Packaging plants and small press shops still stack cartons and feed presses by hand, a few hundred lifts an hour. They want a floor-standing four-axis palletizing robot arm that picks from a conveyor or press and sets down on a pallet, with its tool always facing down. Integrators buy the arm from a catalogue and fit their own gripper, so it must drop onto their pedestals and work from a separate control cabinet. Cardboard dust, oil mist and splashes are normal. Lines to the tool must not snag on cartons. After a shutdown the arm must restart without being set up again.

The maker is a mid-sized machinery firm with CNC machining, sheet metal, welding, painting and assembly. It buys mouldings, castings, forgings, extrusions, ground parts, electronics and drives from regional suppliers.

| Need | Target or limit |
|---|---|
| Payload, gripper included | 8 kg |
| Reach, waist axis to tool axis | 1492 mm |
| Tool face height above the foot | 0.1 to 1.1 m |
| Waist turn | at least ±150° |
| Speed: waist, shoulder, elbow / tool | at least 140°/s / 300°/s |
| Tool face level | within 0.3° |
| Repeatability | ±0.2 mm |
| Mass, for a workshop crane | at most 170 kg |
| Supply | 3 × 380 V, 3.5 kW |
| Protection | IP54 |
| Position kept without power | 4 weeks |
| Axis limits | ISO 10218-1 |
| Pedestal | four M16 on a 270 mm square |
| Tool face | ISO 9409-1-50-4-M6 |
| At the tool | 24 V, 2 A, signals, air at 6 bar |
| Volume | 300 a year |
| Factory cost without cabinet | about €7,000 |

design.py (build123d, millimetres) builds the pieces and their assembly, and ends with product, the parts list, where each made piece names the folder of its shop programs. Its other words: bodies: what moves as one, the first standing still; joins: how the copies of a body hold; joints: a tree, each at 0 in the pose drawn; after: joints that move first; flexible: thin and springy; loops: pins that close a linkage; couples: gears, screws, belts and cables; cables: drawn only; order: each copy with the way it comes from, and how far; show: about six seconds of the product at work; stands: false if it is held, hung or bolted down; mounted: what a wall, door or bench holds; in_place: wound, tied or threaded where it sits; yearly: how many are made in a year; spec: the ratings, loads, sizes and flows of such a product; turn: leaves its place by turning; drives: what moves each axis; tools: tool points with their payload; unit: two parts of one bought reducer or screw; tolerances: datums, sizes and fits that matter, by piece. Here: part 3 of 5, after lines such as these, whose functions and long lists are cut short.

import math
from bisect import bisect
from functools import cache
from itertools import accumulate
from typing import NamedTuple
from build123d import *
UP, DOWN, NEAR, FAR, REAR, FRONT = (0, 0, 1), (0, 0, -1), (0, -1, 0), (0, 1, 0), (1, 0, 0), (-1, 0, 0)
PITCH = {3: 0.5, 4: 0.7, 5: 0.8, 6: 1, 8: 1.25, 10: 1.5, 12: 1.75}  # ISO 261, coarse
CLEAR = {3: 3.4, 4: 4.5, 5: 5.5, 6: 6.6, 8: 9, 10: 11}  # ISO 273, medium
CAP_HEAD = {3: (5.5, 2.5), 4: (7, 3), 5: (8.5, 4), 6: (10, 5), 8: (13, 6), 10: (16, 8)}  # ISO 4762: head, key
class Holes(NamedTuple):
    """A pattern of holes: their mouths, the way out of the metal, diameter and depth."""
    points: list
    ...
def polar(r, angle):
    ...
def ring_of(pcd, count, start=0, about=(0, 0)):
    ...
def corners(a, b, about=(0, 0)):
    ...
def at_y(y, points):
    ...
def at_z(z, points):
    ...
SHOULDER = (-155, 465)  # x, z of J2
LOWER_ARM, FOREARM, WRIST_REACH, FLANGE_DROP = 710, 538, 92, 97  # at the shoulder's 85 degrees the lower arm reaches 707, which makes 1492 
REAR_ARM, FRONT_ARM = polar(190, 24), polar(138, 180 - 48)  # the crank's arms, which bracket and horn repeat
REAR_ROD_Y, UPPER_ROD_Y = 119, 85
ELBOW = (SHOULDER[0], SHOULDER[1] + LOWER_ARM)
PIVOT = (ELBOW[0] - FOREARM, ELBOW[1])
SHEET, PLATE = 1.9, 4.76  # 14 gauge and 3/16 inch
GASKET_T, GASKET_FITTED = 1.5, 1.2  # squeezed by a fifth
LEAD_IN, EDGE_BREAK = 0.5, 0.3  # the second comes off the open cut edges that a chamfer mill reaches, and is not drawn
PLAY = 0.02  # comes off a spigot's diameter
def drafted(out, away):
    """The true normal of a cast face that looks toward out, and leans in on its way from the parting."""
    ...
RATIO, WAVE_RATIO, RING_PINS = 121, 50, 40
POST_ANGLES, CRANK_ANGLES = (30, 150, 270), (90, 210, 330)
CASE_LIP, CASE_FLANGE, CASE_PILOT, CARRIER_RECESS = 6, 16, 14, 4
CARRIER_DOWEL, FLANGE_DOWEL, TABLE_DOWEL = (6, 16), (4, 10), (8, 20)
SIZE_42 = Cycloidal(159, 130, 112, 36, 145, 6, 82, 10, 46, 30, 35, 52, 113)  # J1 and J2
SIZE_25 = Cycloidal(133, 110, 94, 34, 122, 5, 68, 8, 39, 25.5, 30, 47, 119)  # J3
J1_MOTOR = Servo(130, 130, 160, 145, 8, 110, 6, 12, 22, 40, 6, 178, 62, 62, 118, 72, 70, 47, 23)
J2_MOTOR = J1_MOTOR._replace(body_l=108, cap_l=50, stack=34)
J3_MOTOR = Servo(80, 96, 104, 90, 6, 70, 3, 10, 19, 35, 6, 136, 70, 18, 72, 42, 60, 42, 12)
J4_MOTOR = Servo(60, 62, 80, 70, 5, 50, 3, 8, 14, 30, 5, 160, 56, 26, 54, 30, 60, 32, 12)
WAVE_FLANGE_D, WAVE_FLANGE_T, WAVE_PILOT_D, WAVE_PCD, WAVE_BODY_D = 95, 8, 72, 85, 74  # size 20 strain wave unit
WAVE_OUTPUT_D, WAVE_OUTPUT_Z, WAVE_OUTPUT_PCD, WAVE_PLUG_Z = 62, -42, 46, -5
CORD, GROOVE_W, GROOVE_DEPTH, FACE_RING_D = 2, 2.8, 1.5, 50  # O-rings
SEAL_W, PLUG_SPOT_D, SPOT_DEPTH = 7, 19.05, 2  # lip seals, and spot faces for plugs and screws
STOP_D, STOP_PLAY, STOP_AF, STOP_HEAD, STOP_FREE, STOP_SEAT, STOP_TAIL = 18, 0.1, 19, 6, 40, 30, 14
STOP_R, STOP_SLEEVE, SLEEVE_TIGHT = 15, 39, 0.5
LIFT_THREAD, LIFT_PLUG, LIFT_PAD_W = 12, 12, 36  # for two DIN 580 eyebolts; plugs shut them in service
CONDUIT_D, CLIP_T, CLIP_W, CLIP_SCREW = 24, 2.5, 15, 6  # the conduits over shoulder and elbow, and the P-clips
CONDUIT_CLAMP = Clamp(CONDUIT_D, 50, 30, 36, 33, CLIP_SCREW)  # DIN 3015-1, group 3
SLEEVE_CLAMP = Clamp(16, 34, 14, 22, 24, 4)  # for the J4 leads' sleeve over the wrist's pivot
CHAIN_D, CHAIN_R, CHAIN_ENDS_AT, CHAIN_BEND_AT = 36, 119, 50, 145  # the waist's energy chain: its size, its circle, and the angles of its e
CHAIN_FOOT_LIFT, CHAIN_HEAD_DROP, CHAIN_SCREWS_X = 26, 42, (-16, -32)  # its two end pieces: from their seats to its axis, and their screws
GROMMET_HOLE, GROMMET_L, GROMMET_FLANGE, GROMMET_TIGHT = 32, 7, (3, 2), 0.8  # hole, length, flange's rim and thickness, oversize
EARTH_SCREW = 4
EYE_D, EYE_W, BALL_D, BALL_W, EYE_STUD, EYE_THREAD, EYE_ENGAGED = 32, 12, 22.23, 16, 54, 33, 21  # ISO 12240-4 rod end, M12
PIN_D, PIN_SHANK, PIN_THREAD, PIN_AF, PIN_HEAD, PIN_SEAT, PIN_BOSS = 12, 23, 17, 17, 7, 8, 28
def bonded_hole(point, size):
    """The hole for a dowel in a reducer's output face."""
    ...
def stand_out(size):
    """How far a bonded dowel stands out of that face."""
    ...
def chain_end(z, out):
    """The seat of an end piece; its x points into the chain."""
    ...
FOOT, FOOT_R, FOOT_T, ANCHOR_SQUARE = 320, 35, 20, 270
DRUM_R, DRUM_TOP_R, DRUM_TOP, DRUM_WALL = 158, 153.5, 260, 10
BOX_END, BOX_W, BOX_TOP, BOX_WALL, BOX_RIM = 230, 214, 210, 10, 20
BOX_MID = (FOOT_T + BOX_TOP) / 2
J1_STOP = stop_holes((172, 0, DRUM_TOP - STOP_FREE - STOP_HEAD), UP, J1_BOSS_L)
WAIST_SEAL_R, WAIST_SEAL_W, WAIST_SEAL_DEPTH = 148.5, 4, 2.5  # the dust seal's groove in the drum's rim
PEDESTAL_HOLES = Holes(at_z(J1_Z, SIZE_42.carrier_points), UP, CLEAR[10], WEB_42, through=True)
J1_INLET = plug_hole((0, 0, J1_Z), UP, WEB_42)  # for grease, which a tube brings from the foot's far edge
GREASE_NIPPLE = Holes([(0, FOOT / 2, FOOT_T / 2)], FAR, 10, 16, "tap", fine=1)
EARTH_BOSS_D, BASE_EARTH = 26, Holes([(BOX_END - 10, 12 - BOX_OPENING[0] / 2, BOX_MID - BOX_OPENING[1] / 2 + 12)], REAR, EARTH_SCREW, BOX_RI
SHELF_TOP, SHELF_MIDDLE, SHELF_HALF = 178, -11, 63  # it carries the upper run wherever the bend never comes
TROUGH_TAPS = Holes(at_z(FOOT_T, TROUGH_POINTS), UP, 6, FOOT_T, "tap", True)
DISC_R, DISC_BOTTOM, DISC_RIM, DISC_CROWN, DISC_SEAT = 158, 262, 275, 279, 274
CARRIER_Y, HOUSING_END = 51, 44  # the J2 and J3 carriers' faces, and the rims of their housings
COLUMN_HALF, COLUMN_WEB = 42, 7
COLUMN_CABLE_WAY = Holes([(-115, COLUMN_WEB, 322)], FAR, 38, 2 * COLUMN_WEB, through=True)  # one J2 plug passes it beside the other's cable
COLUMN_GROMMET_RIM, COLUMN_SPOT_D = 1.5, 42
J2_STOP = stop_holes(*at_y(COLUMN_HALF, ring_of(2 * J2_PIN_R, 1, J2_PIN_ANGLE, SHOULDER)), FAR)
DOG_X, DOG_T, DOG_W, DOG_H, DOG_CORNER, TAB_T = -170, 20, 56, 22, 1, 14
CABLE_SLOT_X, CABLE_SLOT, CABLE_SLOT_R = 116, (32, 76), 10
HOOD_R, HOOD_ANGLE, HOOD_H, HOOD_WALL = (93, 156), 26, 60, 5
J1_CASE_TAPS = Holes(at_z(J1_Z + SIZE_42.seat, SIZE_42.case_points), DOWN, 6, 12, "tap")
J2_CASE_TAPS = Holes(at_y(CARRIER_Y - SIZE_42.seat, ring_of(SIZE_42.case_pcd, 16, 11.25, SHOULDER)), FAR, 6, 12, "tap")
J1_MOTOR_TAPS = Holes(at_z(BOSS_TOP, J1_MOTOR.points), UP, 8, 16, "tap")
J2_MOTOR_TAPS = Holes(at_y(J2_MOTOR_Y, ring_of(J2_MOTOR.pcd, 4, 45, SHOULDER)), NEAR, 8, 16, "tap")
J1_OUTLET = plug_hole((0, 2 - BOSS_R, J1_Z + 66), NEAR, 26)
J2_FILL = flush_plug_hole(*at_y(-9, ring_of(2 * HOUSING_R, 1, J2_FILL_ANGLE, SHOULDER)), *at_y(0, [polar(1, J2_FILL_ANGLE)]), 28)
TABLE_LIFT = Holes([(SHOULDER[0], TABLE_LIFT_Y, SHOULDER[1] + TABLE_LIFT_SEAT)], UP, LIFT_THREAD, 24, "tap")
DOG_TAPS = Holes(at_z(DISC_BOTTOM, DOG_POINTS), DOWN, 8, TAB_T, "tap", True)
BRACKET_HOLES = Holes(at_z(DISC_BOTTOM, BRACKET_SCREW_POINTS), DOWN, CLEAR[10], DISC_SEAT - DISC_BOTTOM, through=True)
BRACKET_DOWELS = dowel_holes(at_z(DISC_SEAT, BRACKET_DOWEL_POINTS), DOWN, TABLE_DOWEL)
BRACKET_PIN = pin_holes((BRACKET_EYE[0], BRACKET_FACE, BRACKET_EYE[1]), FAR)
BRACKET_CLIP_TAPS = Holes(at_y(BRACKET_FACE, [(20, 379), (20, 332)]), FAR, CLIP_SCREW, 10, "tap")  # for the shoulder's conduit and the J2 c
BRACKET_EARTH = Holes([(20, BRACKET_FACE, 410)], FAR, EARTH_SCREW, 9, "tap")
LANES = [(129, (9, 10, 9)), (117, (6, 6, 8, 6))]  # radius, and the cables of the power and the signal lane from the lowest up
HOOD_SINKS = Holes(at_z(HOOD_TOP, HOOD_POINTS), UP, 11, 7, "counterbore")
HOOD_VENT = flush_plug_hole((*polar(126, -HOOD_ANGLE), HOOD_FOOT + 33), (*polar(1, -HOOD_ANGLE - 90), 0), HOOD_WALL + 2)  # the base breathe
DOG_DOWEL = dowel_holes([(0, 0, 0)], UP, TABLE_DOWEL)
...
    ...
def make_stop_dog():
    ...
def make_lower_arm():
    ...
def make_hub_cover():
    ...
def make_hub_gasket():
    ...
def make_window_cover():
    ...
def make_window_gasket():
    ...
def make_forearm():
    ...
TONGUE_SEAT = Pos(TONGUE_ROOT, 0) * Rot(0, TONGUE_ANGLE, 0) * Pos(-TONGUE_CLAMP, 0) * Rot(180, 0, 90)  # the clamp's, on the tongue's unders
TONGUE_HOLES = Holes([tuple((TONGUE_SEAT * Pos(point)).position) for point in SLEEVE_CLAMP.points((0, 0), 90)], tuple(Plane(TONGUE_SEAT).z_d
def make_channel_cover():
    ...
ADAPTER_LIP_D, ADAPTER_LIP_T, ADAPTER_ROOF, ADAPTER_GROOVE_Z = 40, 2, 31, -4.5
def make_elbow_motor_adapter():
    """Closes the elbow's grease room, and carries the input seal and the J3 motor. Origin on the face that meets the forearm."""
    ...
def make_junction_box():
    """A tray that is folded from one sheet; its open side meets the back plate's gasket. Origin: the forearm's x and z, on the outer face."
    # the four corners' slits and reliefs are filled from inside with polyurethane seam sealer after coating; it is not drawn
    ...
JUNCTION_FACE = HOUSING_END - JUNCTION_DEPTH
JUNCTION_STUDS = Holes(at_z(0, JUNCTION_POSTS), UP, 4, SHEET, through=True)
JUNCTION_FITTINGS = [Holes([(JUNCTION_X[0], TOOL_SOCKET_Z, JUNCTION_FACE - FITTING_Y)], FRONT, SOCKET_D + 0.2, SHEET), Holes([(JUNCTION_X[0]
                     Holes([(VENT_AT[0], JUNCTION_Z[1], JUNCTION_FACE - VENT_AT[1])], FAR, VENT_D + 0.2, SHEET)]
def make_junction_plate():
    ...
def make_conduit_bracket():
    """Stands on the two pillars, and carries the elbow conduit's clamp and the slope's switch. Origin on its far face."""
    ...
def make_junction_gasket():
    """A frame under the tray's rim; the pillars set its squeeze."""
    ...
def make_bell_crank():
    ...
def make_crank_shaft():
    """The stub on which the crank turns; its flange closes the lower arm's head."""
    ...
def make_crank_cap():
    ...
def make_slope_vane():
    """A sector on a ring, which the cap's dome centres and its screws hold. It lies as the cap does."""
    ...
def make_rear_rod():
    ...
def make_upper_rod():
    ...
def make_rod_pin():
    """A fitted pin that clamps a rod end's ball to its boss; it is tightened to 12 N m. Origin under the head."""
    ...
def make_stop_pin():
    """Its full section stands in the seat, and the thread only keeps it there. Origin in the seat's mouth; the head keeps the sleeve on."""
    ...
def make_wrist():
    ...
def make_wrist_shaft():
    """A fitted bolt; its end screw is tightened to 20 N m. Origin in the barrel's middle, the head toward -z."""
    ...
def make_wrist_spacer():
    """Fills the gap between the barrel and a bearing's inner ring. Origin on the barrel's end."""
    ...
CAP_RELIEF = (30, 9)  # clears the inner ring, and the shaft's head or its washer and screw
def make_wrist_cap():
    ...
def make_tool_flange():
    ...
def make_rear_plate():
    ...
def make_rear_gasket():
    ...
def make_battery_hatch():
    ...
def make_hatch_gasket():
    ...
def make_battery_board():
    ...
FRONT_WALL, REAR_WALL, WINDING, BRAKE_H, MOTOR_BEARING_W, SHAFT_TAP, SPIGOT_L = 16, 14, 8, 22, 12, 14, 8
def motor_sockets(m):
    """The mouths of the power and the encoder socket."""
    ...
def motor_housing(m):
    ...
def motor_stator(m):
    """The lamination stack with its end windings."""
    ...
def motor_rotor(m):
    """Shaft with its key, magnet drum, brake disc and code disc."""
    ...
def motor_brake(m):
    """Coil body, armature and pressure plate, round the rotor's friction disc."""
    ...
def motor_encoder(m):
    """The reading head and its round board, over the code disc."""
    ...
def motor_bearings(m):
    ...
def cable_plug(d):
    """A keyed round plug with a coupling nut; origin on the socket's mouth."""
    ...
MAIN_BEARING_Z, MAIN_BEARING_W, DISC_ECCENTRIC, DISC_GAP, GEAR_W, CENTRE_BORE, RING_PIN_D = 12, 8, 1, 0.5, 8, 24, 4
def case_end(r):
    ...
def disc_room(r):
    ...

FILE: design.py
@cache
def reducer_case(r):
    """The bolt flange, the pilot with its O-ring groove, and the ring of pins."""
    body, inner, (z0, z1), groove = r.body_d / 2, r.body_d / 2 - 4, disc_room(r), r.seat + 4
    with BuildPart() as case:
        add(turned([(inner, CASE_LIP), (body, CASE_LIP), (body, CASE_FLANGE), (r.flange_d / 2, CASE_FLANGE), (r.flange_d / 2, r.seat), (body - PLAY / 2, r.seat), (body - PLAY / 2, groove), (body - GROOVE_DEPTH, groove),
                    (body - GROOVE_DEPTH, groove + GROOVE_W), (body - PLAY / 2, groove + GROOVE_W), (body - PLAY / 2, case_end(r) - 1), (body - 1, case_end(r)), (inner, case_end(r)),
                    (inner, z1 + 1), (inner - 3, z1 + 1), (inner - 3, z0 - 1), (inner, z0 - 1)]))
        with Locations(*at_z(z0, ring_of(2 * inner - 6, RING_PINS))):
            Cylinder(RING_PIN_D / 2, z1 - z0, align=ABOVE)
        drill(Holes(at_z(r.seat, r.case_points), UP, CLEAR[r.case_screw], r.seat - CASE_FLANGE))
    return case.part


@cache
def reducer_carrier(r):
    """The output flange and the hold flange, joined by three posts."""
    out, seat, (z0, z1), top = (r.carrier_d - PLAY) / 2, r.carrier_d / 2 - 5, disc_room(r), case_end(r) + 1
    with BuildPart() as carrier:
        add(turned([(CENTRE_BORE / 2, 0), (out - 1, 0), (out, 1), (out, MAIN_BEARING_Z), (seat, MAIN_BEARING_Z), (seat, z0), (CENTRE_BORE / 2, z0)]))
        add(tube(CENTRE_BORE, 2 * seat, z1, top))
        with Locations(*at_z(z0, [polar(r.crank_r + 4, a) for a in POST_ANGLES])):
            Cylinder(r.crank_r / 3, z1 - z0, align=ABOVE)
        add(tube(FACE_RING_D + CORD - GROOVE_W, FACE_RING_D + CORD + GROOVE_W, 0, GROOVE_DEPTH), mode=Mode.SUBTRACT)
        drill(bonded_hole((0, r.dowel_r, 0), CARRIER_DOWEL))
        drill(r.carrier_holes, Holes(at_z(top, [polar(r.crank_r, a) for a in CRANK_ANGLES]), UP, 14, top - 8))
    return carrier.part


def cycloid_disc(r):
    """39 lobes; origin on its own centre, which the cranks hold off the axis."""
    (z0, z1), mean = disc_room(r), r.body_d / 2 - 7 - RING_PIN_D / 2 - 2 * DISC_ECCENTRIC - 0.2
    lobes = RING_PINS - 1
    with BuildPart() as disc:
        with BuildSketch():
            with BuildLine():
                for k in range(2 * lobes):
                    start = 180 * k / lobes
                    ThreePointArc(polar(mean, start), polar(mean + DISC_ECCENTRIC * (-1) ** k, start + 90 / lobes), polar(mean, start + 180 / lobes))
            make_face()
            Circle(CENTRE_BORE / 2 - 1, mode=Mode.SUBTRACT)
            with Locations(*[polar(r.crank_r, a) for a in CRANK_ANGLES]):
                Circle(10, mode=Mode.SUBTRACT)
            with Locations(*[polar(r.crank_r + 4, a) for a in POST_ANGLES]):
                Circle(r.crank_r / 3 + DISC_ECCENTRIC + 0.5, mode=Mode.SUBTRACT)
        extrude(amount=(z1 - z0) / 2 - DISC_GAP)
    return disc.part


def disc_places(r):
    z0, z1 = disc_room(r)
    return [Pos(DISC_ECCENTRIC, 0, z0 + 0.1), Pos(-DISC_ECCENTRIC, 0, (z0 + z1) / 2 + DISC_GAP - 0.1)]


def crankshaft(r):
    """Two eccentrics, and a spur gear three times the size of the input gear."""
    (z0, z1), gear = disc_room(r), case_end(r) + 3
    with BuildPart() as shaft:
        add(turned([(0, 8), (7, 8), (7, gear), (0.75 * r.crank_r - 0.1, gear), (0.75 * r.crank_r - 0.1, gear + GEAR_W), (5, gear + GEAR_W), (5, gear + GEAR_W + 2), (0, gear + GEAR_W + 2)]))
        with Locations(*disc_places(r)):
            Cylinder(10, (z1 - z0) / 2 - DISC_GAP, align=ABOVE)
    return shaft.part


def crank_places(r):
    return [Pos(polar(r.crank_r, a)) for a in CRANK_ANGLES]


def main_bearings(r):
    ring = tube(r.carrier_d - 10 + 0.04, r.body_d - 8, 0, MAIN_BEARING_W)
    return [Pos(0, 0, z) * ring for z in (MAIN_BEARING_Z, case_end(r) - MAIN_BEARING_W - 1)]


def output_seal(r):
    """A lip seal between case and carrier, drawn free: its lip stands into the carrier."""
    out, lip, z0, z1 = r.body_d / 2 - 4, r.carrier_d / 2 - 0.6, CASE_LIP, MAIN_BEARING_Z - 1
    return turned([(lip + 1.6, z0), (out, z0), (out, z1), (out - 1, z1), (out - 1, z0 + 1.5), (lip + 2.4, z0 + 1.5), (lip + 2, z1 - 0.5), (lip + 1, z1 - 0.5), (lip, z1 - 1.5)])


def keyed_bore(m, floor, top):
    """Cuts the seat for a motor's shaft and key, and the hole for its end screw."""
    with Locations((0, 0, floor)):
        Cylinder(m.shaft_d / 2 + PLAY / 2, top - floor, align=ABOVE, mode=Mode.SUBTRACT)
        Box(m.shaft_d / 2 + m.key / 2 - 0.2, m.key + PLAY, top - floor, align=(Align.MIN, Align.CENTER, Align.MIN), mode=Mode.SUBTRACT)
        Cylinder(CLEAR[5] / 2, 60, align=BELOW, mode=Mode.SUBTRACT)


def pinion_tip(r):
    return case_end(r) + 2


def input_gear(r, m):
    floor, top, pinion = r.motor_at - m.shaft_l, r.motor_at - m.pilot_h - 1, r.crank_r / 4 - 0.1
    with BuildPart() as gear:
        add(turned([(0, pinion_tip(r)), (pinion, pinion_tip(r)), (pinion, floor - 6), (r.hub_d / 2, floor - 6), (r.hub_d / 2, top - 1), (r.hub_d / 2 - 1, top), (0, top)]))
        keyed_bore(m, floor, top)
    return gear.part


WAVE_GROOVE_Z = 2.2


def wave_housing():
    """The strain wave unit's housing with its circular spline. Origin on the flange's seat."""
    body, pilot, floor = WAVE_BODY_D / 2, (WAVE_PILOT_D - PLAY) / 2, WAVE_PILOT_D / 2 - GROOVE_DEPTH
    with BuildPart() as housing:
        add(turned([(26, 5), (pilot - 1, 5), (pilot, 4), (pilot, WAVE_GROOVE_Z + GROOVE_W / 2), (floor, WAVE_GROOVE_Z + GROOVE_W / 2), (floor, WAVE_GROOVE_Z - GROOVE_W / 2), (pilot, WAVE_GROOVE_Z - GROOVE_W / 2),
                    (pilot, 0), (WAVE_FLANGE_D / 2, 0), (WAVE_FLANGE_D / 2, -WAVE_FLANGE_T), (body, -WAVE_FLANGE_T), (body, -39), (34, -39), (34, -26), (29, -26), (29, -6), (26, -6)]))
        drill(Holes(at_z(0, ring_of(WAVE_PCD, 8, 22.5)), UP, CLEAR[4], WAVE_FLANGE_T))
    return housing.part


def wave_bearing():
    return tube(56.04, 68, -38, -26)


def flexspline():
    """The thin cup, with the output ring that runs in the crossed roller bearing."""
    out = (WAVE_OUTPUT_D - PLAY) / 2
    with BuildPart() as cup:
        add(turned([(6, WAVE_OUTPUT_Z), (out - LEAD_IN, WAVE_OUTPUT_Z), (out, WAVE_OUTPUT_Z + LEAD_IN), (out, -38.1), (28, -38.1), (28, -26.5), (16, -26.5), (16, -24), (25.9, -24), (25.9, 4), (25.2, 4), (25.2, -23), (6, -23)]))
        drill(WAVE_OUTPUT_TAPS, bonded_hole((-ISO_PCD / 2, 0, WAVE_OUTPUT_Z), FLANGE_DOWEL))
    return cup.part


def wave_generator():
    """Its hub ends in the input seal's track."""
    floor, top, track = BOWL_FLOOR - WAVE_SEAT - J4_MOTOR.shaft_l, J4_SEAL_Z[1] + 1 - WAVE_SEAT, SIZE_42.hub_d / 2
    with BuildPart() as plug:
        add(turned([(0, WAVE_PLUG_Z), (25.1, WAVE_PLUG_Z), (25.1, 4), (13, 4), (13, top - 11), (track, top - 11), (track, top - 1), (track - 1, top), (0, top)]))
        keyed_bore(J4_MOTOR, floor, top)
    return plug.part


# ================================================================ bought: standard parts
def hex_socket(across, top, depth):
    with BuildSketch(Plane.XY.offset(top)) as key:
        RegularPolygon(across / 2, 6, major_radius=False)
    extrude(key.sketch, amount=-depth, mode=Mode.SUBTRACT)


@cache
def cap_screw(d, length):  # ISO 4762
    (head, key), tip = CAP_HEAD[d], min(0.12 * d, 0.6)
    with BuildPart() as screw:
        add(turned([(0, -length), (d / 2 - tip, -length), (d / 2, tip - length), (d / 2, 0), (head / 2, 0), (head / 2, 0.9 * d), (head / 2 - 0.1 * d, d), (0, d)]))
        hex_socket(key, d, 0.55 * d)
    return screw.part


def button_screw(d, length):  # ISO 7380
    with BuildPart() as screw:
        add(turned([(0, -length), (d / 2 - 0.6, -length), (d / 2, 0.6 - length), (d / 2, 0), (0.875 * d, 0), (0.875 * d, 0.1 * d), (0.7 * d, 0.36 * d), (0.42 * d, 0.55 * d), (0, 0.55 * d)]))
        hex_socket(0.625 * d, 0.55 * d, 0.33 * d)
    return screw.part


def countersunk_screw(d, length):  # ISO 10642
    with BuildPart() as screw:
        add(turned([(0, -length), (d / 2 - 0.6, -length), (d / 2, 0.6 - length), (d / 2, -0.62 * d), (1.12 * d, 0), (0, 0)]))
        hex_socket(2 * d / 3, 0, 0.4 * d)
    return screw.part


@cache
def set_screw(d, length):  # ISO 4026
    with BuildPart() as screw:
        add(turned([(0, -length), (d / 2 - 0.6, -length), (d / 2, 0.6 - length), (d / 2, 0), (0, 0)]))
        hex_socket(d / 2, 0, length / 2)
    return screw.part


@cache
def hexagon(across, bore, height):
    """A nut or a standoff."""
    with BuildPart() as nut:
        with BuildSketch():
            RegularPolygon(across / 2, 6, major_radius=False)
            Circle(bore / 2, mode=Mode.SUBTRACT)
        extrude(amount=height)
    return nut.part


def dowel(d, length):  # ISO 2338
    return turned([(0, 0), (0.4 * d, 0), (d / 2, 0.1 * d), (d / 2, length - 0.1 * d), (0.4 * d, length), (0, length)])


@cache
def clinch_stud(length):
    """An M4 stud whose head is pressed flush into a sheet."""
    return turned([(0, 0), (2, 0), (2, length - 0.5), (1.5, length), (0, length)])


def o_ring(bore):
    with BuildPart() as ring:
        Torus((bore + CORD) / 2, CORD / 2)
    return ring.part


def lip_seal(shaft_d, outer_d):
    """DIN 3760 A; the air side lies on z = 0."""
    r, h = shaft_d / 2, (outer_d - shaft_d) / 2
    ring = [(0.93, 0), (1, 0.1), (1, 0.9), (0.93, 1), (0.76, 1), (0.72, 0.95), (0.72, 0.28)]
    lip = [(0.3, 0.28), (0.25, 0.42), (0.3, 0.56), (0.3, 0.76), (0.36, 0.8), (0.36, 0.88), (0.3, 0.95), (0.23, 0.95), (0, 0.72), (0.205, 0.28), (0.22, 0)]
    return turned([*[(r + a * h, b * SEAL_W) for a, b in ring], *[(r + a * SEAL_W, b * SEAL_W) for a, b in lip]])


def waist_seal():
    """A dust seal that sits in the drum's rim, drawn free: its lip stands into the disc."""
    inner, outer, foot, lip = WAIST_SEAL_R - WAIST_SEAL_W / 2, WAIST_SEAL_R + WAIST_SEAL_W / 2, DRUM_TOP - WAIST_SEAL_DEPTH, DISC_BOTTOM + 0.7
    return turned([(inner, foot), (outer, foot), (outer, DRUM_TOP + 0.2), (outer + 2, lip - 0.7), (outer + 1, lip), (inner, DRUM_TOP + 0.2)])


def screw_plug():  # DIN 908 M10x1
    with BuildPart() as plug:
        add(turned([(0, -8), (4.3, -8), (5, -7.3), (5, -1.5), (4.2, -1.5), (4.2, 0), (7, 0), (7, 2.5), (6.5, 3), (0, 3)]))
        hex_socket(5, 3, 5)
    return plug.part


def bearing_rings(bore, outside, width):
    between = bore + 0.32 * (outside - bore)
    return tube(bore, between, 0, width), tube(between + 0.1, outside, 0, width)


def rod_end_eye():
    """Origin in the ball's centre; the stud points to -z."""
    neck = -BALL_D / 4 - EYE_D / 4
    with BuildPart() as eye:
        Cylinder(EYE_D / 2, EYE_W, rotation=(90, 0, 0))
        fillet(eye.edges().filter_by(GeomType.CIRCLE), 1.8)
        add(turned([(0, neck), (5.9, neck), (6, EYE_THREAD - EYE_STUD), (6, PITCH[12] - EYE_STUD), (4.8, -EYE_STUD), (0, -EYE_STUD)]))
        Sphere(BALL_D / 2 + 0.03, mode=Mode.SUBTRACT)
    return eye.part


def rod_end_ball():
    with BuildPart() as ball:
        Sphere(BALL_D / 2)
        Box(BALL_D, BALL_W, BALL_D, mode=Mode.INTERSECT)
        Cylinder(PIN_D / 2, BALL_W, rotation=(90, 0, 0), mode=Mode.SUBTRACT)
    return ball.part


def bearing_nut():
    with BuildPart() as nut:
        add(tube(STUB_THREAD[0], STUB_NUT[0], 0, STUB_NUT[1]))
        with PolarLocations(STUB_NUT[0] / 2, 4):
            Box(4, 4, STUB_NUT[1], align=ABOVE, mode=Mode.SUBTRACT)
    return nut.part


def clip_centre(bore):
    """Where a clip's loop lies, from the seat of its screw."""
    return Vector(bore / 2 + CLIP_T + CLIP_SCREW, 0, bore / 2 + CLIP_T)


@cache
def p_clip(bore):
    """A rubber-lined loop with one eye, which its screw draws shut on what runs through it along y."""
    reach, _, lift = clip_centre(bore)
    with BuildPart() as clip:
        with BuildSketch(Plane.XZ):
            with Locations((-CLIP_W / 2, 0)):
                Rectangle(reach + CLIP_W / 2 - 1, CLIP_T, align=Align.MIN)
            with Locations((reach, lift)):
                Circle(lift - 0.1)
                Circle(bore / 2, mode=Mode.SUBTRACT)
        extrude(amount=CLIP_W / 2, both=True)
        drill(Holes([(0, 0, CLIP_T)], UP, CLEAR[CLIP_SCREW], CLIP_T))
    return clip.part


@cache
def block_clamp(c):
    """Origin on its seat; what it holds runs through it along y."""
    with BuildPart() as clamp:
        Box(c.across, c.along, c.high, align=ABOVE)
        drill(Holes([(0, c.along / 2, c.high / 2)], FAR, c.bore, c.along), Holes(at_z(c.high, c.points((0, 0), 90)), UP, CLEAR[c.screw], c.high))
    return clamp.part


def slope_switch():
    """It lies face down; origin on its seat, on the elbow's axis."""
    with BuildPart() as switch:
        with Locations((SWITCH_NOSE_R, 0)):
            Box(*SWITCH, align=(Align.MIN, Align.CENTER, Align.MIN))
        drill(Holes([(SWITCH_SCREWS_R, side * SWITCH_SCREWS / 2, SWITCH[2]) for side in (1, -1)], UP, CLEAR[SWITCH_TAPS.d], SWITCH[2]))
    return switch.part


CHAIN_WAYS = [[polar(10.5, angle) for angle in (60, 0, -60)], [polar(10.5, 120), polar(10.5, 180), (0, 0), polar(10.5, -120)]]  # each lane's cables: outward, and toward the end piece's seat
CHAIN_FOOT, CHAIN_WALL, CHAIN_CHEEK = (48, 28, 4), 8, 2  # an end piece's foot, its strain relief's wall, and the cheeks of its fork, which are as long


def chain_end_piece(lift, outward):
    """A fork for the chain's first link, with a split wall that grips each cable, on a foot. outward is the sign of its y away from the waist's axis."""
    with BuildPart() as end:
        with Locations((CHAIN_WALL, 0)):
            Box(*CHAIN_FOOT, align=(Align.MAX, Align.CENTER, Align.MIN))
        Box(2 * CHAIN_WALL, CHAIN_FOOT[1], lift, align=ABOVE)
        with Locations((0, 0, lift)):
            Box(2 * CHAIN_WALL, CHAIN_D, CHAIN_D + 2 * CHAIN_CHEEK)
            Box(CHAIN_WALL, CHAIN_D, CHAIN_D, align=(Align.MIN, Align.CENTER, Align.CENTER), mode=Mode.SUBTRACT)
        drill(Holes([(x, 0, CHAIN_FOOT[2]) for x in CHAIN_SCREWS_X], UP, CLEAR[6], CHAIN_FOOT[2]))
        drill(*[Holes([(0, outward * a, lift - b)], REAR, d, CHAIN_WALL) for (_, sizes), ways in zip(LANES, CHAIN_WAYS) for d, (a, b) in zip(sizes, ways)])
    return end.part


TRUNK_WAYS = [(10, 0), (8, 10.5), (6, -9.5)]  # power, signal and air: diameter, and place in a window's grommet, toward the arm's middle
LEAD_WAYS = [(7, Vector(-4.5, 0, -4.5)), (6, Vector(-4.5, 0, 4.5)), (7, Vector(4.5, 0, -4.5)), (6, Vector(4.5, 0, 4.5))]  # J4 power and encoder, J3 power and encoder
SWITCH_WAY = (4, Vector(0, 0, 11.5))  # the slope switch's cable, in the same grommet
COLUMN_WAYS = [(9, Vector(0, 0, 4)), (6, Vector(0, 0, -5.5))]  # J2 power and encoder


def grommet(hole, length, ways, rim=GROMMET_FLANGE[0]):
    """A slit rubber plug that seals round its cables and grips them, drawn free. Origin under its flange, which faces the far side."""
    r = (hole + GROMMET_TIGHT) / 2
    with BuildPart() as plug:
        add(turned([(0, GROMMET_FLANGE[1]), (hole / 2 + rim, GROMMET_FLANGE[1]), (hole / 2 + rim, 0), (r, 0), (r, 1 - length), (r - 1, -length), (0, -length)]))
        drill(*[Holes([(at.X, -at.Z, GROMMET_FLANGE[1])], UP, d, GROMMET_FLANGE[1] + length) for d, at in ways])
    return plug.part


def window_grommet():
    """A split plug whose groove takes the cover's edge, drawn free. Origin on the cover's inner face."""
    (a, b), (rim, flange), lip = WINDOW_HOLE, GROMMET_FLANGE, 1.5
    with BuildPart() as plug:
        for grow, z, height in ((rim, SHEET, flange), (GROMMET_TIGHT / 2, 0, SHEET), (lip, -flange, flange)):
            extrude(rounded_rectangle((a + 2 * grow, b + 2 * grow), WINDOW_HOLE_R + grow, Plane.XY.offset(z)), amount=height)
        drill(*[Holes([(0, -along, SHEET + flange)], UP, d, SHEET + 2 * flange) for d, along in TRUNK_WAYS])
    return plug.part


def lead_comb():
    """A split clamp for four leads side by side; origin on its seat."""
    with BuildPart() as comb:
        Box(*COMB, align=ABOVE)
        Box(4 * COMB_PITCH, COMB[1], COMB_LIFT + 5.5, align=ABOVE)
        for k, (d, _) in enumerate(LEAD_WAYS):
            drill(Holes([((k - 1.5) * COMB_PITCH, COMB[1] / 2, COMB_LIFT)], FAR, d, COMB[1]))
        drill(Holes([(side * COMB_SCREWS / 2, 0, COMB[2]) for side in (1, -1)], UP, CLEAR[4], COMB[2]))
    return comb.part


def slot_grommet():
    """Lines the harness's slot in the disc, drawn free; origin on the hood's seat."""
    (a, b), wall = CABLE_SLOT, 1.5
    with BuildPart() as liner:
        extrude(rounded_rectangle((a + GROMMET_TIGHT, b + GROMMET_TIGHT), CABLE_SLOT_R + GROMMET_TIGHT / 2, Plane.XY), amount=DISC_BOTTOM - DISC_SEAT)
        extrude(rounded_rectangle((a + 2 * wall, b + 2 * wall), CABLE_SLOT_R + wall, Plane.XY), amount=wall)
        extrude(rounded_rectangle((a - 2 * wall, b - 2 * wall), CABLE_SLOT_R - wall, Plane.XY), amount=20, both=True, mode=Mode.SUBTRACT)
    return liner.part


FITTING_L, FITTING_NUT = 14, 3


def panel_fitting(d, proud, bore=0):
    """A socket, union or vent that a nut holds in a panel; origin on the panel's outer face."""
    with BuildPart() as fitting:
        add(hexagon(d + 3, 2, 4))
        add(turned([(0, -FITTING_L), (d / 2, -FITTING_L), (d / 2, proud - 1), (d / 2 - 1, proud), (0, proud)]))
        if bore:
            drill(Holes([(0, 0, proud)], UP, bore, 8))
    return fitting.part


SOCKET_INSERT = 12  # how far a rear socket's insert reaches behind its foot
POWER_PINS_X, PIN_ROWS, SADDLE_D, SADDLE_L = 30, (-11, 0, 11), 10, 12  # where the cables enter, and the saddle that they are tied to
TIE_LOOP, TIE_R, TIE_W, TIE_T = (13, 32), 2.5, 4.8, 1.2


def rear_socket(pitch, pins_x):
    """A heavy-duty bulkhead housing with its keyed insert, its strain relief saddle and two locking studs."""
    with BuildPart() as socket:
        extrude(rounded_rectangle((pitch + 10, 43), 4, Plane.XY), amount=SOCKET_FOOT)
        extrude(rounded_rectangle((pitch - 12, 43), 4, Plane.XY), amount=29)
        extrude(rounded_rectangle((pitch - 20, 36), 2, Plane.XY.offset(29)), amount=-12, mode=Mode.SUBTRACT)
        extrude(rounded_rectangle((pitch - SOCKET_CUT[0] - 2, SOCKET_CUT[1] - 2), 2, Plane.XY.offset(-SOCKET_INSERT)), amount=SOCKET_INSERT + 25)
        with BuildSketch(Plane(origin=(pins_x, 0, -SOCKET_INSERT))):
            RectangleRounded(*TIE_LOOP, TIE_R)
            Rectangle(*TIE_LOOP, align=(Align.MAX, Align.CENTER), mode=Mode.SUBTRACT)
            Rectangle(SADDLE_D / 2, TIE_LOOP[1], mode=Mode.SUBTRACT)
            with Locations(*[(0, y) for y in PIN_ROWS]):
                Circle(SADDLE_D / 2, mode=Mode.SUBTRACT)
        extrude(amount=-SADDLE_L)
        with Locations((0, 0, 20)):
            Cylinder(2.5, pitch - 4, rotation=(0, 90, 0))
        drill(Holes(at_z(SOCKET_FOOT, corners(pitch, SOCKET_ROWS)), UP, CLEAR[4], SOCKET_FOOT))
    return socket.part


def cable_tie():
    """Round three cables and a socket's saddle; origin where the middle cable enters the insert."""
    middle = Plane.XY.offset((TIE_W - SADDLE_L) / 2)
    with BuildPart() as tie:
        extrude(rounded_rectangle([side + 2 * TIE_T for side in TIE_LOOP], TIE_R + TIE_T, middle), amount=-TIE_W)
        extrude(rounded_rectangle(TIE_LOOP, TIE_R, middle), amount=-TIE_W, mode=Mode.SUBTRACT)
    return tie.part


TERMINAL_T, WASHER_T, EYELET, BARREL_AT = 0.8, 0.5, (4.3, 8), (0, -18, 2.6)  # the last is where the lead leaves a ring terminal


def ring_terminal():
    with BuildPart() as lug_:
        add(tube(*EYELET, 0, TERMINAL_T))
        with Locations((0, -8, 0)):
            Box(5, 10, TERMINAL_T, align=ABOVE)
        with Locations(Vector(BARREL_AT) + Vector(0, 4)):
            Cylinder(2.5, 8, rotation=(90, 0, 0))
    return lug_.part


# ================================================================ places
ARM_AT, ELBOW_AT, WRIST_AT = (Pos(x, 0, z) for x, z in (SHOULDER, ELBOW, PIVOT))
J3_AXIS = side_plane(CARRIER_Y, *ELBOW).location
J4_AXIS = WRIST_AT * Pos(-WRIST_REACH, 0, WAVE_SEAT)
J1_MOTOR_AT, J2_MOTOR_AT = (axis * Pos(0, 0, SIZE_42.motor_at) for axis in (J1_AXIS, J2_AXIS))
J3_MOTOR_AT, J4_MOTOR_AT = J3_AXIS * Pos(0, 0, SIZE_25.motor_at), J4_AXIS * Pos(0, 0, BOWL_FLOOR - WAVE_SEAT) * Rot(0, 0, 90)
MOTORS = {"J1": (J1_MOTOR, J1_MOTOR_AT), "J2": (J2_MOTOR, J2_MOTOR_AT), "J3": (J3_MOTOR, J3_MOTOR_AT), "J4": (J4_MOTOR, J4_MOTOR_AT)}
ADAPTER_AT = side_plane(ELBOW_BACK, *ELBOW).location
FLANGE_AT = WRIST_AT * Pos(-WRIST_REACH, 0, -FLANGE_DROP)
DOG_AT = Pos(DOG_X, 0, DISC_BOTTOM)
REAR_AT = Plane(origin=(BOX_END + GASKET_FITTED, 0, BOX_MID), x_dir=FAR, z_dir=REAR).location
HATCH_PLACE = REAR_AT * Pos(*HATCH_AT, PLATE + GASKET_FITTED)
BOARD_PLACE = HATCH_PLACE * Pos(0, 0, PLATE - BOARD_STANDOFF) * Rot(0, 180, 0)
BOX_AT = side_plane(JUNCTION_FACE, *ELBOW).location
FLIP = Rot(180, 0, 0)
UPPER_ROD_ENDS = [(x + FRONT_ARM[0], UPPER_ROD_Y, z + FRONT_ARM[1]) for x, z in (ELBOW, PIVOT)]
REAR_ROD_ENDS = [(x + REAR_ARM[0], REAR_ROD_Y, z + REAR_ARM[1]) for x, z in (SHOULDER, ELBOW)]
EYES = [Pos(REAR_ROD_ENDS[0]) * Rot(0, 180, 0), Pos(REAR_ROD_ENDS[1]), Pos(UPPER_ROD_ENDS[0]) * Rot(0, 90, 0), Pos(UPPER_ROD_ENDS[1]) * Rot(0, -90, 0)]
ROD_MOUTH = Pos(0, 0, EYE_ENGAGED - EYE_STUD)
STOP_SEATS = [J1_STOP[0].seats()[0], J2_STOP[0].seats()[0], ARM_AT * J3_STOP[0].seats()[0]]
PLUG_SEATS = [J1_OUTLET.seats()[0], ARM_AT * J2_DRAIN.from_behind().seats()[0], ADAPTER_AT * J3_FILL.seats()[0]]
FLUSH_PLUG_SEATS = [place * holes.seats(-0.7)[0] for place, holes in ((Location(), J2_FILL), (ELBOW_AT, J3_DRAIN), (WRIST_AT, J4_FILL), (WRIST_AT, J4_OUTLET))]
TROUGH_AT, CHAIN_FOOT_AT, CHAIN_HEAD_AT = Pos(0, 0, FOOT_T), chain_end(FOOT_T + PLATE, UP), chain_end(DISC_BOTTOM, DOWN)
GREASE_FITTING_AT, GREASE_FITTING_H = J1_INLET.from_behind().seats()[0], 16
JUNCTION_PLATE_AT = side_plane(HOUSING_END + PLATE, *ELBOW).location
SEALING_RING_T = 1.5
PLATE_BACK, TRUNK_SOCKET_SEAT = HOUSING_END + PLATE, 4  # the junction plate's far face, and a trunk plug's height over it
BRACKET_BACK = PLATE_BACK + CLIP_POST[1] + PLATE  # the conduit bracket's far face


def facing_far(y, x=0, z=0, angle=0):
    """A place on a face that looks to the far side; its x points along the angle, in the arm's x and z."""
    return Plane(origin=(x, y, z), x_dir=at_y(0, [polar(1, angle)])[0], z_dir=FAR).location


def on_tap(holes, k, angle, lift=0):
    x, y, z = holes.points[k]
    return facing_far(y + lift, x, z, angle)


EARTH_STUD_SEATS = [REAR_AT * Pos(EARTH_POINT) * FLIP * Rot(0, 0, 90), JUNCTION_PLATE_AT * Pos(JUNCTION_EARTH.points[0]) * Rot(0, 0, 180)]
EARTH_SCREW_SEATS = [Plane(origin=BASE_EARTH.points[0], x_dir=NEAR, z_dir=REAR).location, on_tap(BRACKET_EARTH, 0, -90), ARM_AT * on_tap(ARM_EARTH, 0, 90)]
EARTH_SEATS = EARTH_STUD_SEATS + EARTH_SCREW_SEATS
SPACER_SEATS = [ARM_AT * seat for seat in ARM_CLAMP_TAPS.seats()]
CLIP_POST_SEATS = [ELBOW_AT * facing_far(PLATE_BACK, *point) for point in CLIP_POSTS]
CONDUIT_CLIP, CHANNEL_AT = on_tap(BRACKET_CLIP_TAPS, 0, -90), facing_far(BEAM_HALF, *ELBOW)
CONDUIT_CLAMPS = [place * facing_far(y, *at, heading + 90) for place, y, (at, heading) in zip((ARM_AT, ARM_AT, ELBOW_AT), (*[WINDOW_Y + spacer for spacer in CLIP_SPACERS], BRACKET_BACK), (*ARM_CLAMPS, ELBOW_CLAMP))]

SLEEVE_CLAMPS = [CHANNEL_AT * TONGUE_SEAT, WRIST_AT * facing_far(SLEEVE_PAD_Y, *SLEEVE_PAD_AT, 270)]
CONDUIT_BRACKET_AT, SWITCH_AT = side_plane(BRACKET_BACK, *ELBOW).location, facing_far(BRACKET_BACK, *ELBOW, SWITCH_ANGLE)
CRANK_CAP_AT = facing_far(CRANK_HUB_Y[1] + CAP_GAP, *ELBOW)
J2_CLIP, J2_CLIP_BORE = on_tap(BRACKET_CLIP_TAPS, 1, -90), 15
J3_CLIP, J3_CLIP_BORE = ELBOW_AT * Plane(origin=HUB_CLIP_TAP.points[0], x_dir=drafted(FAR, REAR), z_dir=HUB_CLIP_TAP.out).location, 13


def screws(place, holes, lift, length, d=None):
    """Cap screws in a pattern, their heads lifted off its mouths by what they clamp."""
    return [place * seat * cap_screw(d or holes.d, length) for seat in holes.seats(lift)]


def plugs(*axes):
    return [MOTORS[axis][1] * socket.location * cable_plug(MOTORS[axis][0].socket_d) for axis in axes for socket in motor_sockets(MOTORS[axis][0])]


if __name__ == "__main__":
    here = Location()
    case_42, carrier_42, disc_42, crank_42 = reducer_case(SIZE_42), reducer_carrier(SIZE_42), cycloid_disc(SIZE_42), crankshaft(SIZE_42)
    disc_25, crank_25, gear_42, seal_42 = cycloid_disc(SIZE_25), crankshaft(SIZE_25), input_gear(SIZE_42, J1_MOTOR), output_seal(SIZE_42)
    bearings_42, lip_42, pilot_ring, small_pilot_ring = main_bearings(SIZE_42), lip_seal(SIZE_42.hub_d, SIZE_42.seal_d), o_ring(SIZE_42.body_d - 2 * GROOVE_DEPTH), o_ring(SIZE_25.body_d - 2 * GROOVE_DEPTH)
    face_ring, plug, copper_ring, trunk_grommet = o_ring(FACE_RING_D), screw_plug(), tube(10.2, 13.5, 0, SEALING_RING_T), window_grommet()
    rod_pin, stop_pin, wrist_cap, wrist_spacer, eye, ball = make_rod_pin(), make_stop_pin(), make_wrist_cap(), make_wrist_spacer(), rod_end_eye(), rod_end_ball()
    sleeve, stud, standoff = tube(STOP_D - SLEEVE_TIGHT, 2 * STOP_R, STOP_FREE - STOP_SLEEVE, STOP_FREE), clinch_stud(10), tube(3, STANDOFF_D, 0, BOARD_STANDOFF)
    table_dowel, carrier_dowel, trunk_socket = dowel(*TABLE_DOWEL), dowel(*CARRIER_DOWEL), panel_fitting(TRUNK_SOCKET_D, TRUNK_SOCKET_SEAT + SPIGOT_L)
    (crank_inner, crank_outer), (pivot_inner, pivot_outer), union = bearing_rings(*CRANK_BEARING), bearing_rings(*PIVOT_BEARING), panel_fitting(UNION_D, 12, 6)
    (short_spacer, long_spacer), trough_screw = [tube(6.4, CLIP_W, 0, length) for length in CLIP_SPACERS], countersunk_screw(TROUGH_TAPS.d, 16)
    big_axes, groove = (J1_AXIS, J2_AXIS), 4 + GROOVE_W / 2
    crank_rings = [facing_far(CRANK_SHOULDER_Y + k * CRANK_BEARING[2], *ELBOW) for k in range(2)]
    pivot_rings = [facing_far(PIVOT_SHOULDER, *PIVOT), side_plane(-PIVOT_SHOULDER, *PIVOT).location]
    caps, barrel_ends = ([facing_far(y, *PIVOT), side_plane(-y, *PIVOT).location] for y in (EAR_FACE, BARREL_HALF))
    window_cover, window_gasket, terminal, tie = make_window_cover(), make_window_gasket(), ring_terminal(), cable_tie()
    windows = [ARM_AT * facing_far(WINDOW_Y, 0, z, angle) for z, angle in zip(WINDOWS_Z, (0, 180))]
    on_gasket, in_gasket = Pos(0, 0, GASKET_FITTED), Pos(0, 0, -GASKET_FITTED)
    stub_at, nut_at = facing_far(HEAD_BACK, *ELBOW), facing_far(CRANK_SHOULDER_Y + 2 * CRANK_BEARING[2], *ELBOW)
    inside_plate = side_plane(HOUSING_END, *ELBOW).location
    tool_socket_at, outlet_at, vent_at = (BOX_AT * holes.seats()[0] for holes in JUNCTION_FITTINGS)
    inlet_at, (*trunk_sockets_at, trunk_union_at) = REAR_AT * Pos(*AIR_INLET, PLATE), [ELBOW_AT * facing_far(PLATE_BACK, *point) for point in (*TRUNK_SOCKETS, TRUNK_UNION)]
    power_at, signal_at = (REAR_AT * Pos(*point, PLATE) for point, _ in (POWER_SOCKET, SIGNAL_SOCKET))
    pin_seats = [BRACKET_PIN[0].seats(BALL_W)[0], ELBOW_AT * CRANK_REAR_PIN[0].seats(BALL_W)[0], ELBOW_AT * CRANK_FRONT_PIN[0].seats(BALL_W)[0], WRIST_AT * HORN_PIN[0].seats(BALL_W)[0]]
    assembly = Compound(children=[
        here * make_base(),  # Base-1
        TROUGH_AT * make_trough_floor(),  # Trough floor-1
        TROUGH_AT * make_trough_wall(),  # Trough wall-1
        TROUGH_AT * make_trough_liner(),  # Trough liner-1
        TROUGH_AT * Pos(0, 0, SHELF_TOP - SHEET) * make_trough_shelf(),  # Trough shelf-1
        here * make_turntable(),  # Turntable-1
        here * make_rod_bracket(),  # Rod bracket-1
        here * make_cable_hood(),  # Cable hood-1
        Pos(0, 0, DISC_SEAT) * make_hood_gasket(),  # Hood gasket-1
        HOOD_SIDE.location * make_harness_grommet(),  # Harness grommet-1
        DOG_AT * make_stop_dog(),  # Stop dog-1
        ARM_AT * make_lower_arm(),  # Lower arm-1
        facing_far(HUB_LID_Y, *SHOULDER) * on_gasket * make_hub_cover(),  # Hub cover-1
        facing_far(HUB_LID_Y, *SHOULDER) * make_hub_gasket(),  # Hub gasket-1
        *[place * on_gasket * window_cover for place in windows],  # Window cover
        *[place * window_gasket for place in windows],  # Window gasket
        ELBOW_AT * make_forearm(),  # Forearm-1
        CHANNEL_AT * make_channel_cover(),  # Channel cover-1
        ADAPTER_AT * make_elbow_motor_adapter(),  # Elbow motor adapter-1
        JUNCTION_PLATE_AT * make_junction_plate(),  # Junction plate-1
        CONDUIT_BRACKET_AT * make_conduit_bracket(),  # Conduit bracket-1
        inside_plate * make_junction_gasket(),  # Junction gasket-1
        BOX_AT * make_junction_box(),  # Junction box-1
        stub_at * make_crank_shaft(),  # Crank shaft-1
        ELBOW_AT * make_bell_crank(),  # Bell crank-1
        CRANK_CAP_AT * make_crank_cap(),  # Crank cap-1
        CRANK_CAP_AT * Pos(0, 0, CRANK_CAP_T) * make_slope_vane(),  # Slope vane-1
        EYES[0] * ROD_MOUTH * FLIP * make_rear_rod(),  # Rear rod-1
        EYES[2] * ROD_MOUTH * FLIP * make_upper_rod(),  # Upper rod-1
        *[seat * rod_pin for seat in pin_seats],  # Rod pin
        *[seat * stop_pin for seat in STOP_SEATS],  # Stop pin
        WRIST_AT * make_wrist(),  # Wrist-1
        facing_far(0, *PIVOT) * make_wrist_shaft(),  # Wrist shaft-1
        *[place * wrist_spacer for place in barrel_ends],  # Wrist spacer
        *[place * wrist_cap for place in caps],  # Wrist cap
        FLANGE_AT * make_tool_flange(),  # Tool flange-1
        REAR_AT * make_rear_plate(),  # Rear plate-1
        REAR_AT * in_gasket * make_rear_gasket(),  # Rear gasket-1
        HATCH_PLACE * make_battery_hatch(),  # Battery hatch-1
        HATCH_PLACE * in_gasket * make_hatch_gasket(),  # Hatch gasket-1
        BOARD_PLACE * make_battery_board(),  # Battery board-1

        J1_MOTOR_AT * motor_housing(J1_MOTOR),  # J1 motor housing-1
        J1_MOTOR_AT * motor_stator(J1_MOTOR),  # J1 motor stator-1
        J1_MOTOR_AT * motor_rotor(J1_MOTOR),  # J1 motor rotor-1
        J1_MOTOR_AT * motor_brake(J1_MOTOR),  # J1 motor brake-1
        J1_MOTOR_AT * motor_encoder(J1_MOTOR),  # J1 motor encoder-1
        *[J1_MOTOR_AT * ring for ring in motor_bearings(J1_MOTOR)],  # J1 motor bearing
        J2_MOTOR_AT * motor_housing(J2_MOTOR),  # J2 motor housing-1
        J2_MOTOR_AT * motor_stator(J2_MOTOR),  # J2 motor stator-1
        J2_MOTOR_AT * motor_rotor(J2_MOTOR),  # J2 motor rotor-1
        J2_MOTOR_AT * motor_brake(J2_MOTOR),  # J2 motor brake-1
        J2_MOTOR_AT * motor_encoder(J2_MOTOR),  # J2 motor encoder-1
        *[J2_MOTOR_AT * ring for ring in motor_bearings(J2_MOTOR)],  # J2 motor bearing
        J3_MOTOR_AT * motor_housing(J3_MOTOR),  # J3 motor housing-1
        J3_MOTOR_AT * motor_stator(J3_MOTOR),  # J3 motor stator-1
        J3_MOTOR_AT * motor_rotor(J3_MOTOR),  # J3 motor rotor-1
        J3_MOTOR_AT * motor_brake(J3_MOTOR),  # J3 motor brake-1
        J3_MOTOR_AT * motor_encoder(J3_MOTOR),  # J3 motor encoder-1
        *[J3_MOTOR_AT * ring for ring in motor_bearings(J3_MOTOR)],  # J3 motor bearing
        J4_MOTOR_AT * motor_housing(J4_MOTOR),  # J4 motor housing-1
        J4_MOTOR_AT * motor_stator(J4_MOTOR),  # J4 motor stator-1
        J4_MOTOR_AT * motor_rotor(J4_MOTOR),  # J4 motor rotor-1
        J4_MOTOR_AT * motor_brake(J4_MOTOR),  # J4 motor brake-1
        J4_MOTOR_AT * motor_encoder(J4_MOTOR),  # J4 motor encoder-1
        *[J4_MOTOR_AT * ring for ring in motor_bearings(J4_MOTOR)],  # J4 motor bearing
        *plugs("J1", "J2"),  # Large cable plug
        *[place * Pos(0, 0, TRUNK_SOCKET_SEAT) * cable_plug(TRUNK_SOCKET_D) for place in trunk_sockets_at],  # Large cable plug
        *plugs("J3", "J4"),  # Small cable plug

        *[axis * case_42 for axis in big_axes],  # Large reducer case
        *[axis * carrier_42 for axis in big_axes],  # Large reducer carrier
        *[axis * place * disc_42 for axis in big_axes for place in disc_places(SIZE_42)],  # Large reducer cycloid disc
        *[axis * place * crank_42 for axis in big_axes for place in crank_places(SIZE_42)],  # Large reducer crankshaft
        *[axis * ring for axis in big_axes for ring in bearings_42],  # Large reducer main bearing
        *[axis * seal_42 for axis in big_axes],  # Large reducer seal
        *[axis * gear_42 for axis in big_axes],  # Large reducer input gear
        J3_AXIS * reducer_case(SIZE_25),  # Small reducer case-1
        J3_AXIS * reducer_carrier(SIZE_25),  # Small reducer carrier-1
        *[J3_AXIS * place * disc_25 for place in disc_places(SIZE_25)],  # Small reducer cycloid disc
        *[J3_AXIS * place * crank_25 for place in crank_places(SIZE_25)],  # Small reducer crankshaft
        *[J3_AXIS * ring for ring in main_bearings(SIZE_25)],  # Small reducer main bearing
        J3_AXIS * output_seal(SIZE_25),  # Small reducer seal-1
        J3_AXIS * input_gear(SIZE_25, J3_MOTOR),  # Small reducer input gear-1
        J4_AXIS * wave_housing(),  # Circular spline housing-1
        J4_AXIS * wave_bearing(),  # Crossed roller bearing-1
        J4_AXIS * flexspline(),  # Flexspline-1
        J4_AXIS * Rot(0, 0, 90) * wave_generator(),  # Wave generator-1

        *[place * Pos(0, 0, -J1_MOTOR.pilot_h - 2) * FLIP * lip_42 for place in (J1_MOTOR_AT, J2_MOTOR_AT)],  # Large input seal
        WRIST_AT * Pos(-WRIST_REACH, 0, J4_SEAL_Z[1]) * FLIP * lip_42,  # Large input seal
        ADAPTER_AT * Pos(0, 0, ADAPTER_ROOF + SEAL_W) * FLIP * lip_seal(SIZE_25.hub_d, SIZE_25.seal_d),  # Small input seal-1
        *[axis * Pos(0, 0, SIZE_42.seat + groove) * pilot_ring for axis in big_axes],  # Large pilot O-ring
        *[place * small_pilot_ring for place in (J3_AXIS * Pos(0, 0, SIZE_25.seat + groove), ADAPTER_AT * Pos(0, 0, ADAPTER_GROOVE_Z))],  # Small pilot O-ring
        *[axis * Pos(0, 0, GROOVE_DEPTH - CORD / 2) * face_ring for axis in (*big_axes, J3_AXIS)],  # Carrier O-ring
        J4_AXIS * Pos(0, 0, WAVE_GROOVE_Z) * o_ring(WAVE_PILOT_D - 2 * GROOVE_DEPTH),  # Wave unit O-ring-1
        FLANGE_AT * Pos(0, 0, FLANGE_T - GROOVE_DEPTH + CORD / 2) * o_ring(FLANGE_RING_D),  # Flange O-ring-1
        here * waist_seal(),  # Waist seal-1
        *[seat * copper_ring for seat in PLUG_SEATS],  # Sealing ring
        *[seat * Pos(0, 0, SEALING_RING_T) * plug for seat in PLUG_SEATS],  # Grease plug
        *[place * crank_inner for place in crank_rings],  # Crank bearing inner ring
        *[place * crank_outer for place in crank_rings],  # Crank bearing outer ring
        *[place * pivot_inner for place in pivot_rings],  # Wrist bearing inner ring
        *[place * pivot_outer for place in pivot_rings],  # Wrist bearing outer ring
        *[place * Pos(0, 0, -CAP_SPIGOT - SHIM_T) * tube(CAP_RELIEF[0], PIVOT_BEARING[1] - 0.1, 0, SHIM_T) for place in caps],  # Wrist shim
        *[place * eye for place in EYES[::2]],  # Rod end
        *[place * ball for place in EYES[::2]],  # Rod end ball
        *[place * eye for place in EYES[1::2]],  # Fine rod end
        *[place * ball for place in EYES[1::2]],  # Fine rod end ball
        *[place * ROD_MOUTH * hexagon(18, 12, 6) for place in EYES[::2]],  # Lock nut
        *[place * ROD_MOUTH * hexagon(18, 12, 6) for place in EYES[1::2]],  # Fine lock nut
        *[seat * sleeve for seat in STOP_SEATS],  # Stop buffer
        SWITCH_AT * slope_switch(),  # Slope switch-1
        *[seat * table_dowel for seat in BRACKET_DOWELS.seats(-BRACKET_DOWELS.depth)],  # Bracket dowel
        DOG_AT * DOG_DOWEL.seats(-DOG_DOWEL.depth)[0] * table_dowel,  # Dog dowel-1
        *[axis * Pos(0, r.dowel_r, -stand_out(CARRIER_DOWEL)) * carrier_dowel for axis, r in ((J1_AXIS, SIZE_42), (J2_AXIS, SIZE_42), (J3_AXIS, SIZE_25))],  # Carrier dowel
        FLANGE_AT * FLANGE_DOWEL_HOLE.from_behind().seats(-stand_out(FLANGE_DOWEL))[0] * dowel(*FLANGE_DOWEL),  # Flange dowel-1
        facing_far(PIVOT_END, *PIVOT) * tube(*PIVOT_WASHER[:2], 0, PIVOT_WASHER[2]),  # Wrist shaft washer-1
        *[place * holes.seats(-0.5)[0] * set_screw(LIFT_THREAD, LIFT_PLUG) for place, holes in ((here, TABLE_LIFT), (ARM_AT, ARM_LIFT))],  # Eyebolt thread plug
        HOOD_VENT.seats(-1)[0] * set_screw(HOOD_VENT.d, HOOD_WALL),  # Breather plug-1
        nut_at * bearing_nut(),  # Bearing nut-1
        *[seat * set_screw(J4_FILL.d, 8) for seat in FLUSH_PLUG_SEATS],  # Flush grease plug
        GREASE_FITTING_AT * panel_fitting(J1_INLET.d, GREASE_FITTING_H, 6),  # Grease fitting-1
        GREASE_NIPPLE.seats()[0] * panel_fitting(GREASE_NIPPLE.d, 12),  # Grease nipple-1

        *[place * on_gasket * trunk_grommet for place in windows],  # Trunk grommet
        ELBOW_AT * facing_far(PLATE_BACK, *JUNCTION_OUTLET) * grommet(GROMMET_HOLE, GROMMET_L, [*LEAD_WAYS, SWITCH_WAY]),  # Lead grommet-1
        ELBOW_AT * facing_far(PLATE_BACK, *COMB_AT) * lead_comb(),  # Lead clamp-1
        facing_far(COLUMN_WEB, *COLUMN_CABLE_WAY.points[0][::2]) * grommet(COLUMN_CABLE_WAY.d, COLUMN_CABLE_WAY.depth, COLUMN_WAYS, COLUMN_GROMMET_RIM),  # Column grommet-1
        Pos(CABLE_SLOT_X, 0, DISC_SEAT) * slot_grommet(),  # Slot grommet-1
        CHAIN_FOOT_AT * chain_end_piece(CHAIN_FOOT_LIFT, -1),  # Chain foot-1
        CHAIN_HEAD_AT * chain_end_piece(CHAIN_HEAD_DROP, 1),  # Chain head-1
        CONDUIT_CLIP * p_clip(CONDUIT_D),  # Conduit clip-1
        *[place * block_clamp(CONDUIT_CLAMP) for place in CONDUIT_CLAMPS],  # Conduit clamp
        *[place * block_clamp(SLEEVE_CLAMP) for place in SLEEVE_CLAMPS],  # Sleeve clamp
        *[CHANNEL_AT * seat * hexagon(7, SLEEVE_CLAMP.screw, 3.2) for seat in TONGUE_HOLES.seats(SLEEVE_CLAMP.high)],  # Sleeve clamp nut
        J2_CLIP * p_clip(J2_CLIP_BORE),  # J2 cable clip-1
        J3_CLIP * p_clip(J3_CLIP_BORE),  # J3 cable clip-1
        *[seat * short_spacer for seat in SPACER_SEATS[:2]],  # Short clip spacer
        *[seat * long_spacer for seat in SPACER_SEATS[2:]],  # Long clip spacer
        *[seat * hexagon(CLIP_POST[0], CLIP_SCREW, CLIP_POST[1]) for seat in CLIP_POST_SEATS],  # Clip post
        *[place * trunk_socket for place in trunk_sockets_at],  # Trunk socket
        *[place * Pos(0, 0, -PLATE - FITTING_NUT) * hexagon(TRUNK_SOCKET_D + 3, TRUNK_SOCKET_D, FITTING_NUT) for place in trunk_sockets_at],  # Trunk socket nut
        power_at * rear_socket(POWER_SOCKET[1], POWER_PINS_X),  # Power socket-1
        signal_at * rear_socket(SIGNAL_SOCKET[1], 0),  # Signal socket-1
        *[place * Pos(x, 0, -SOCKET_INSERT) * tie for place, x in ((power_at, POWER_PINS_X), (signal_at, 0))],  # Cable tie
        *[place * union for place in (inlet_at, outlet_at, trunk_union_at)],  # Air union
        *[place * Pos(0, 0, -wall - FITTING_NUT) * hexagon(UNION_D + 3, UNION_D, FITTING_NUT) for place, wall in ((inlet_at, PLATE), (outlet_at, SHEET), (trunk_union_at, PLATE))],  # Union nut
        tool_socket_at * panel_fitting(SOCKET_D, 9, 12),  # Tool socket-1
        tool_socket_at * Pos(0, 0, -SHEET - FITTING_NUT) * hexagon(SOCKET_D + 3, SOCKET_D, FITTING_NUT),  # Tool socket nut-1
        vent_at * panel_fitting(VENT_D, 14),  # Vent plug-1
        vent_at * Pos(0, 0, -SHEET - FITTING_NUT) * hexagon(VENT_D + 3, VENT_D, FITTING_NUT),  # Vent plug nut-1
        *[BOX_AT * seat * FLIP * stud for seat in JUNCTION_STUDS.seats()],  # Box stud
        *[inside_plate * Pos(point) * hexagon(7, 4, JUNCTION_DEPTH - SHEET) for point in JUNCTION_POSTS],  # Box standoff
        *[HATCH_PLACE * seat * FLIP * standoff for seat in STANDOFF_HOLES.seats()],  # Board standoff
        *[seat * Pos(0, 0, -PLATE) * clinch_stud(12) for seat in EARTH_STUD_SEATS],  # Earth stud
        *[seat * Pos(0, 0, WASHER_T + TERMINAL_T) * hexagon(7, EARTH_SCREW, 3.2) for seat in EARTH_STUD_SEATS],  # Earth nut
        *[seat * tube(*EYELET, 0, WASHER_T) for seat in EARTH_SEATS],  # Toothed washer
        *[seat * Pos(0, 0, WASHER_T) * terminal for seat in EARTH_SEATS],  # Earth terminal
        *[seat * tube(6.1, 10, 0, 1) for seat in HOOD_SINKS.seats(-HOOD_SINKS.depth)],  # Hood sealing washer

        *screws(here, PEDESTAL_HOLES.from_behind(), 0, 30, 10),  # Large carrier screw
        *screws(ARM_AT, HUB_HOLES.from_behind(), 0, 30, 10),  # Large carrier screw
        *screws(ARM_AT, HEAD_HOLES.from_behind(), 0, 25, 8),  # Small carrier screw
        *screws(here, J1_CASE_TAPS, SIZE_42.seat - CASE_FLANGE, 30),  # Large case screw
        *screws(here, J2_CASE_TAPS, SIZE_42.seat - CASE_FLANGE, 30),  # Large case screw
        *screws(ELBOW_AT, J3_CASE_TAPS, SIZE_25.seat - CASE_FLANGE, 30),  # Small case screw

        *screws(WRIST_AT, WAVE_TAPS, WAVE_FLANGE_T, 16),  # Wave unit screw
        *screws(here, J1_MOTOR_TAPS, J1_MOTOR.flange_t, 25),  # Large motor screw
        *screws(here, J2_MOTOR_TAPS, J2_MOTOR.flange_t, 25),  # Large motor screw
        *screws(ADAPTER_AT, J3_MOTOR_TAPS, J3_MOTOR.flange_t, 20),  # J3 motor screw
        *screws(WRIST_AT, J4_MOTOR_TAPS, J4_MOTOR.flange_t, 16),  # J4 motor screw
        *[place * FLIP * cap_screw(5, 30) for place in (*[axis * Pos(0, 0, pinion_tip(SIZE_42)) for axis in big_axes], J4_AXIS * Pos(0, 0, WAVE_PLUG_Z))],  # Input screw
        J3_AXIS * Pos(0, 0, pinion_tip(SIZE_25)) * FLIP * cap_screw(5, 45),  # Long input screw-1
        *screws(ADAPTER_AT, ADAPTER_SINKS, -ADAPTER_SINKS.depth, 20, 6),  # Adapter screw
        *screws(here, BRACKET_HOLES, 0, 25, 10),  # Bracket screw
        *screws(here, DOG_TAPS, DOG_H, 35),  # Dog screw
        *screws(here, HOOD_SINKS, 1 - HOOD_SINKS.depth, 65, 6),  # Hood screw
        *screws(stub_at, STUB_HOLES, 0, 20, 6),  # Crank shaft screw
        *[place * Pos(0, 0, CLIP_T) * cap_screw(CLIP_SCREW, 10) for place in (CONDUIT_CLIP, J2_CLIP, J3_CLIP)],  # Clip screw
        *screws(ARM_AT, ARM_CLAMP_TAPS, CLIP_SPACERS[0] + CONDUIT_CLAMP.high, 70)[:2],  # Short spacer screw
        *screws(ARM_AT, ARM_CLAMP_TAPS, CLIP_SPACERS[1] + CONDUIT_CLAMP.high, 90)[2:],  # Long spacer screw
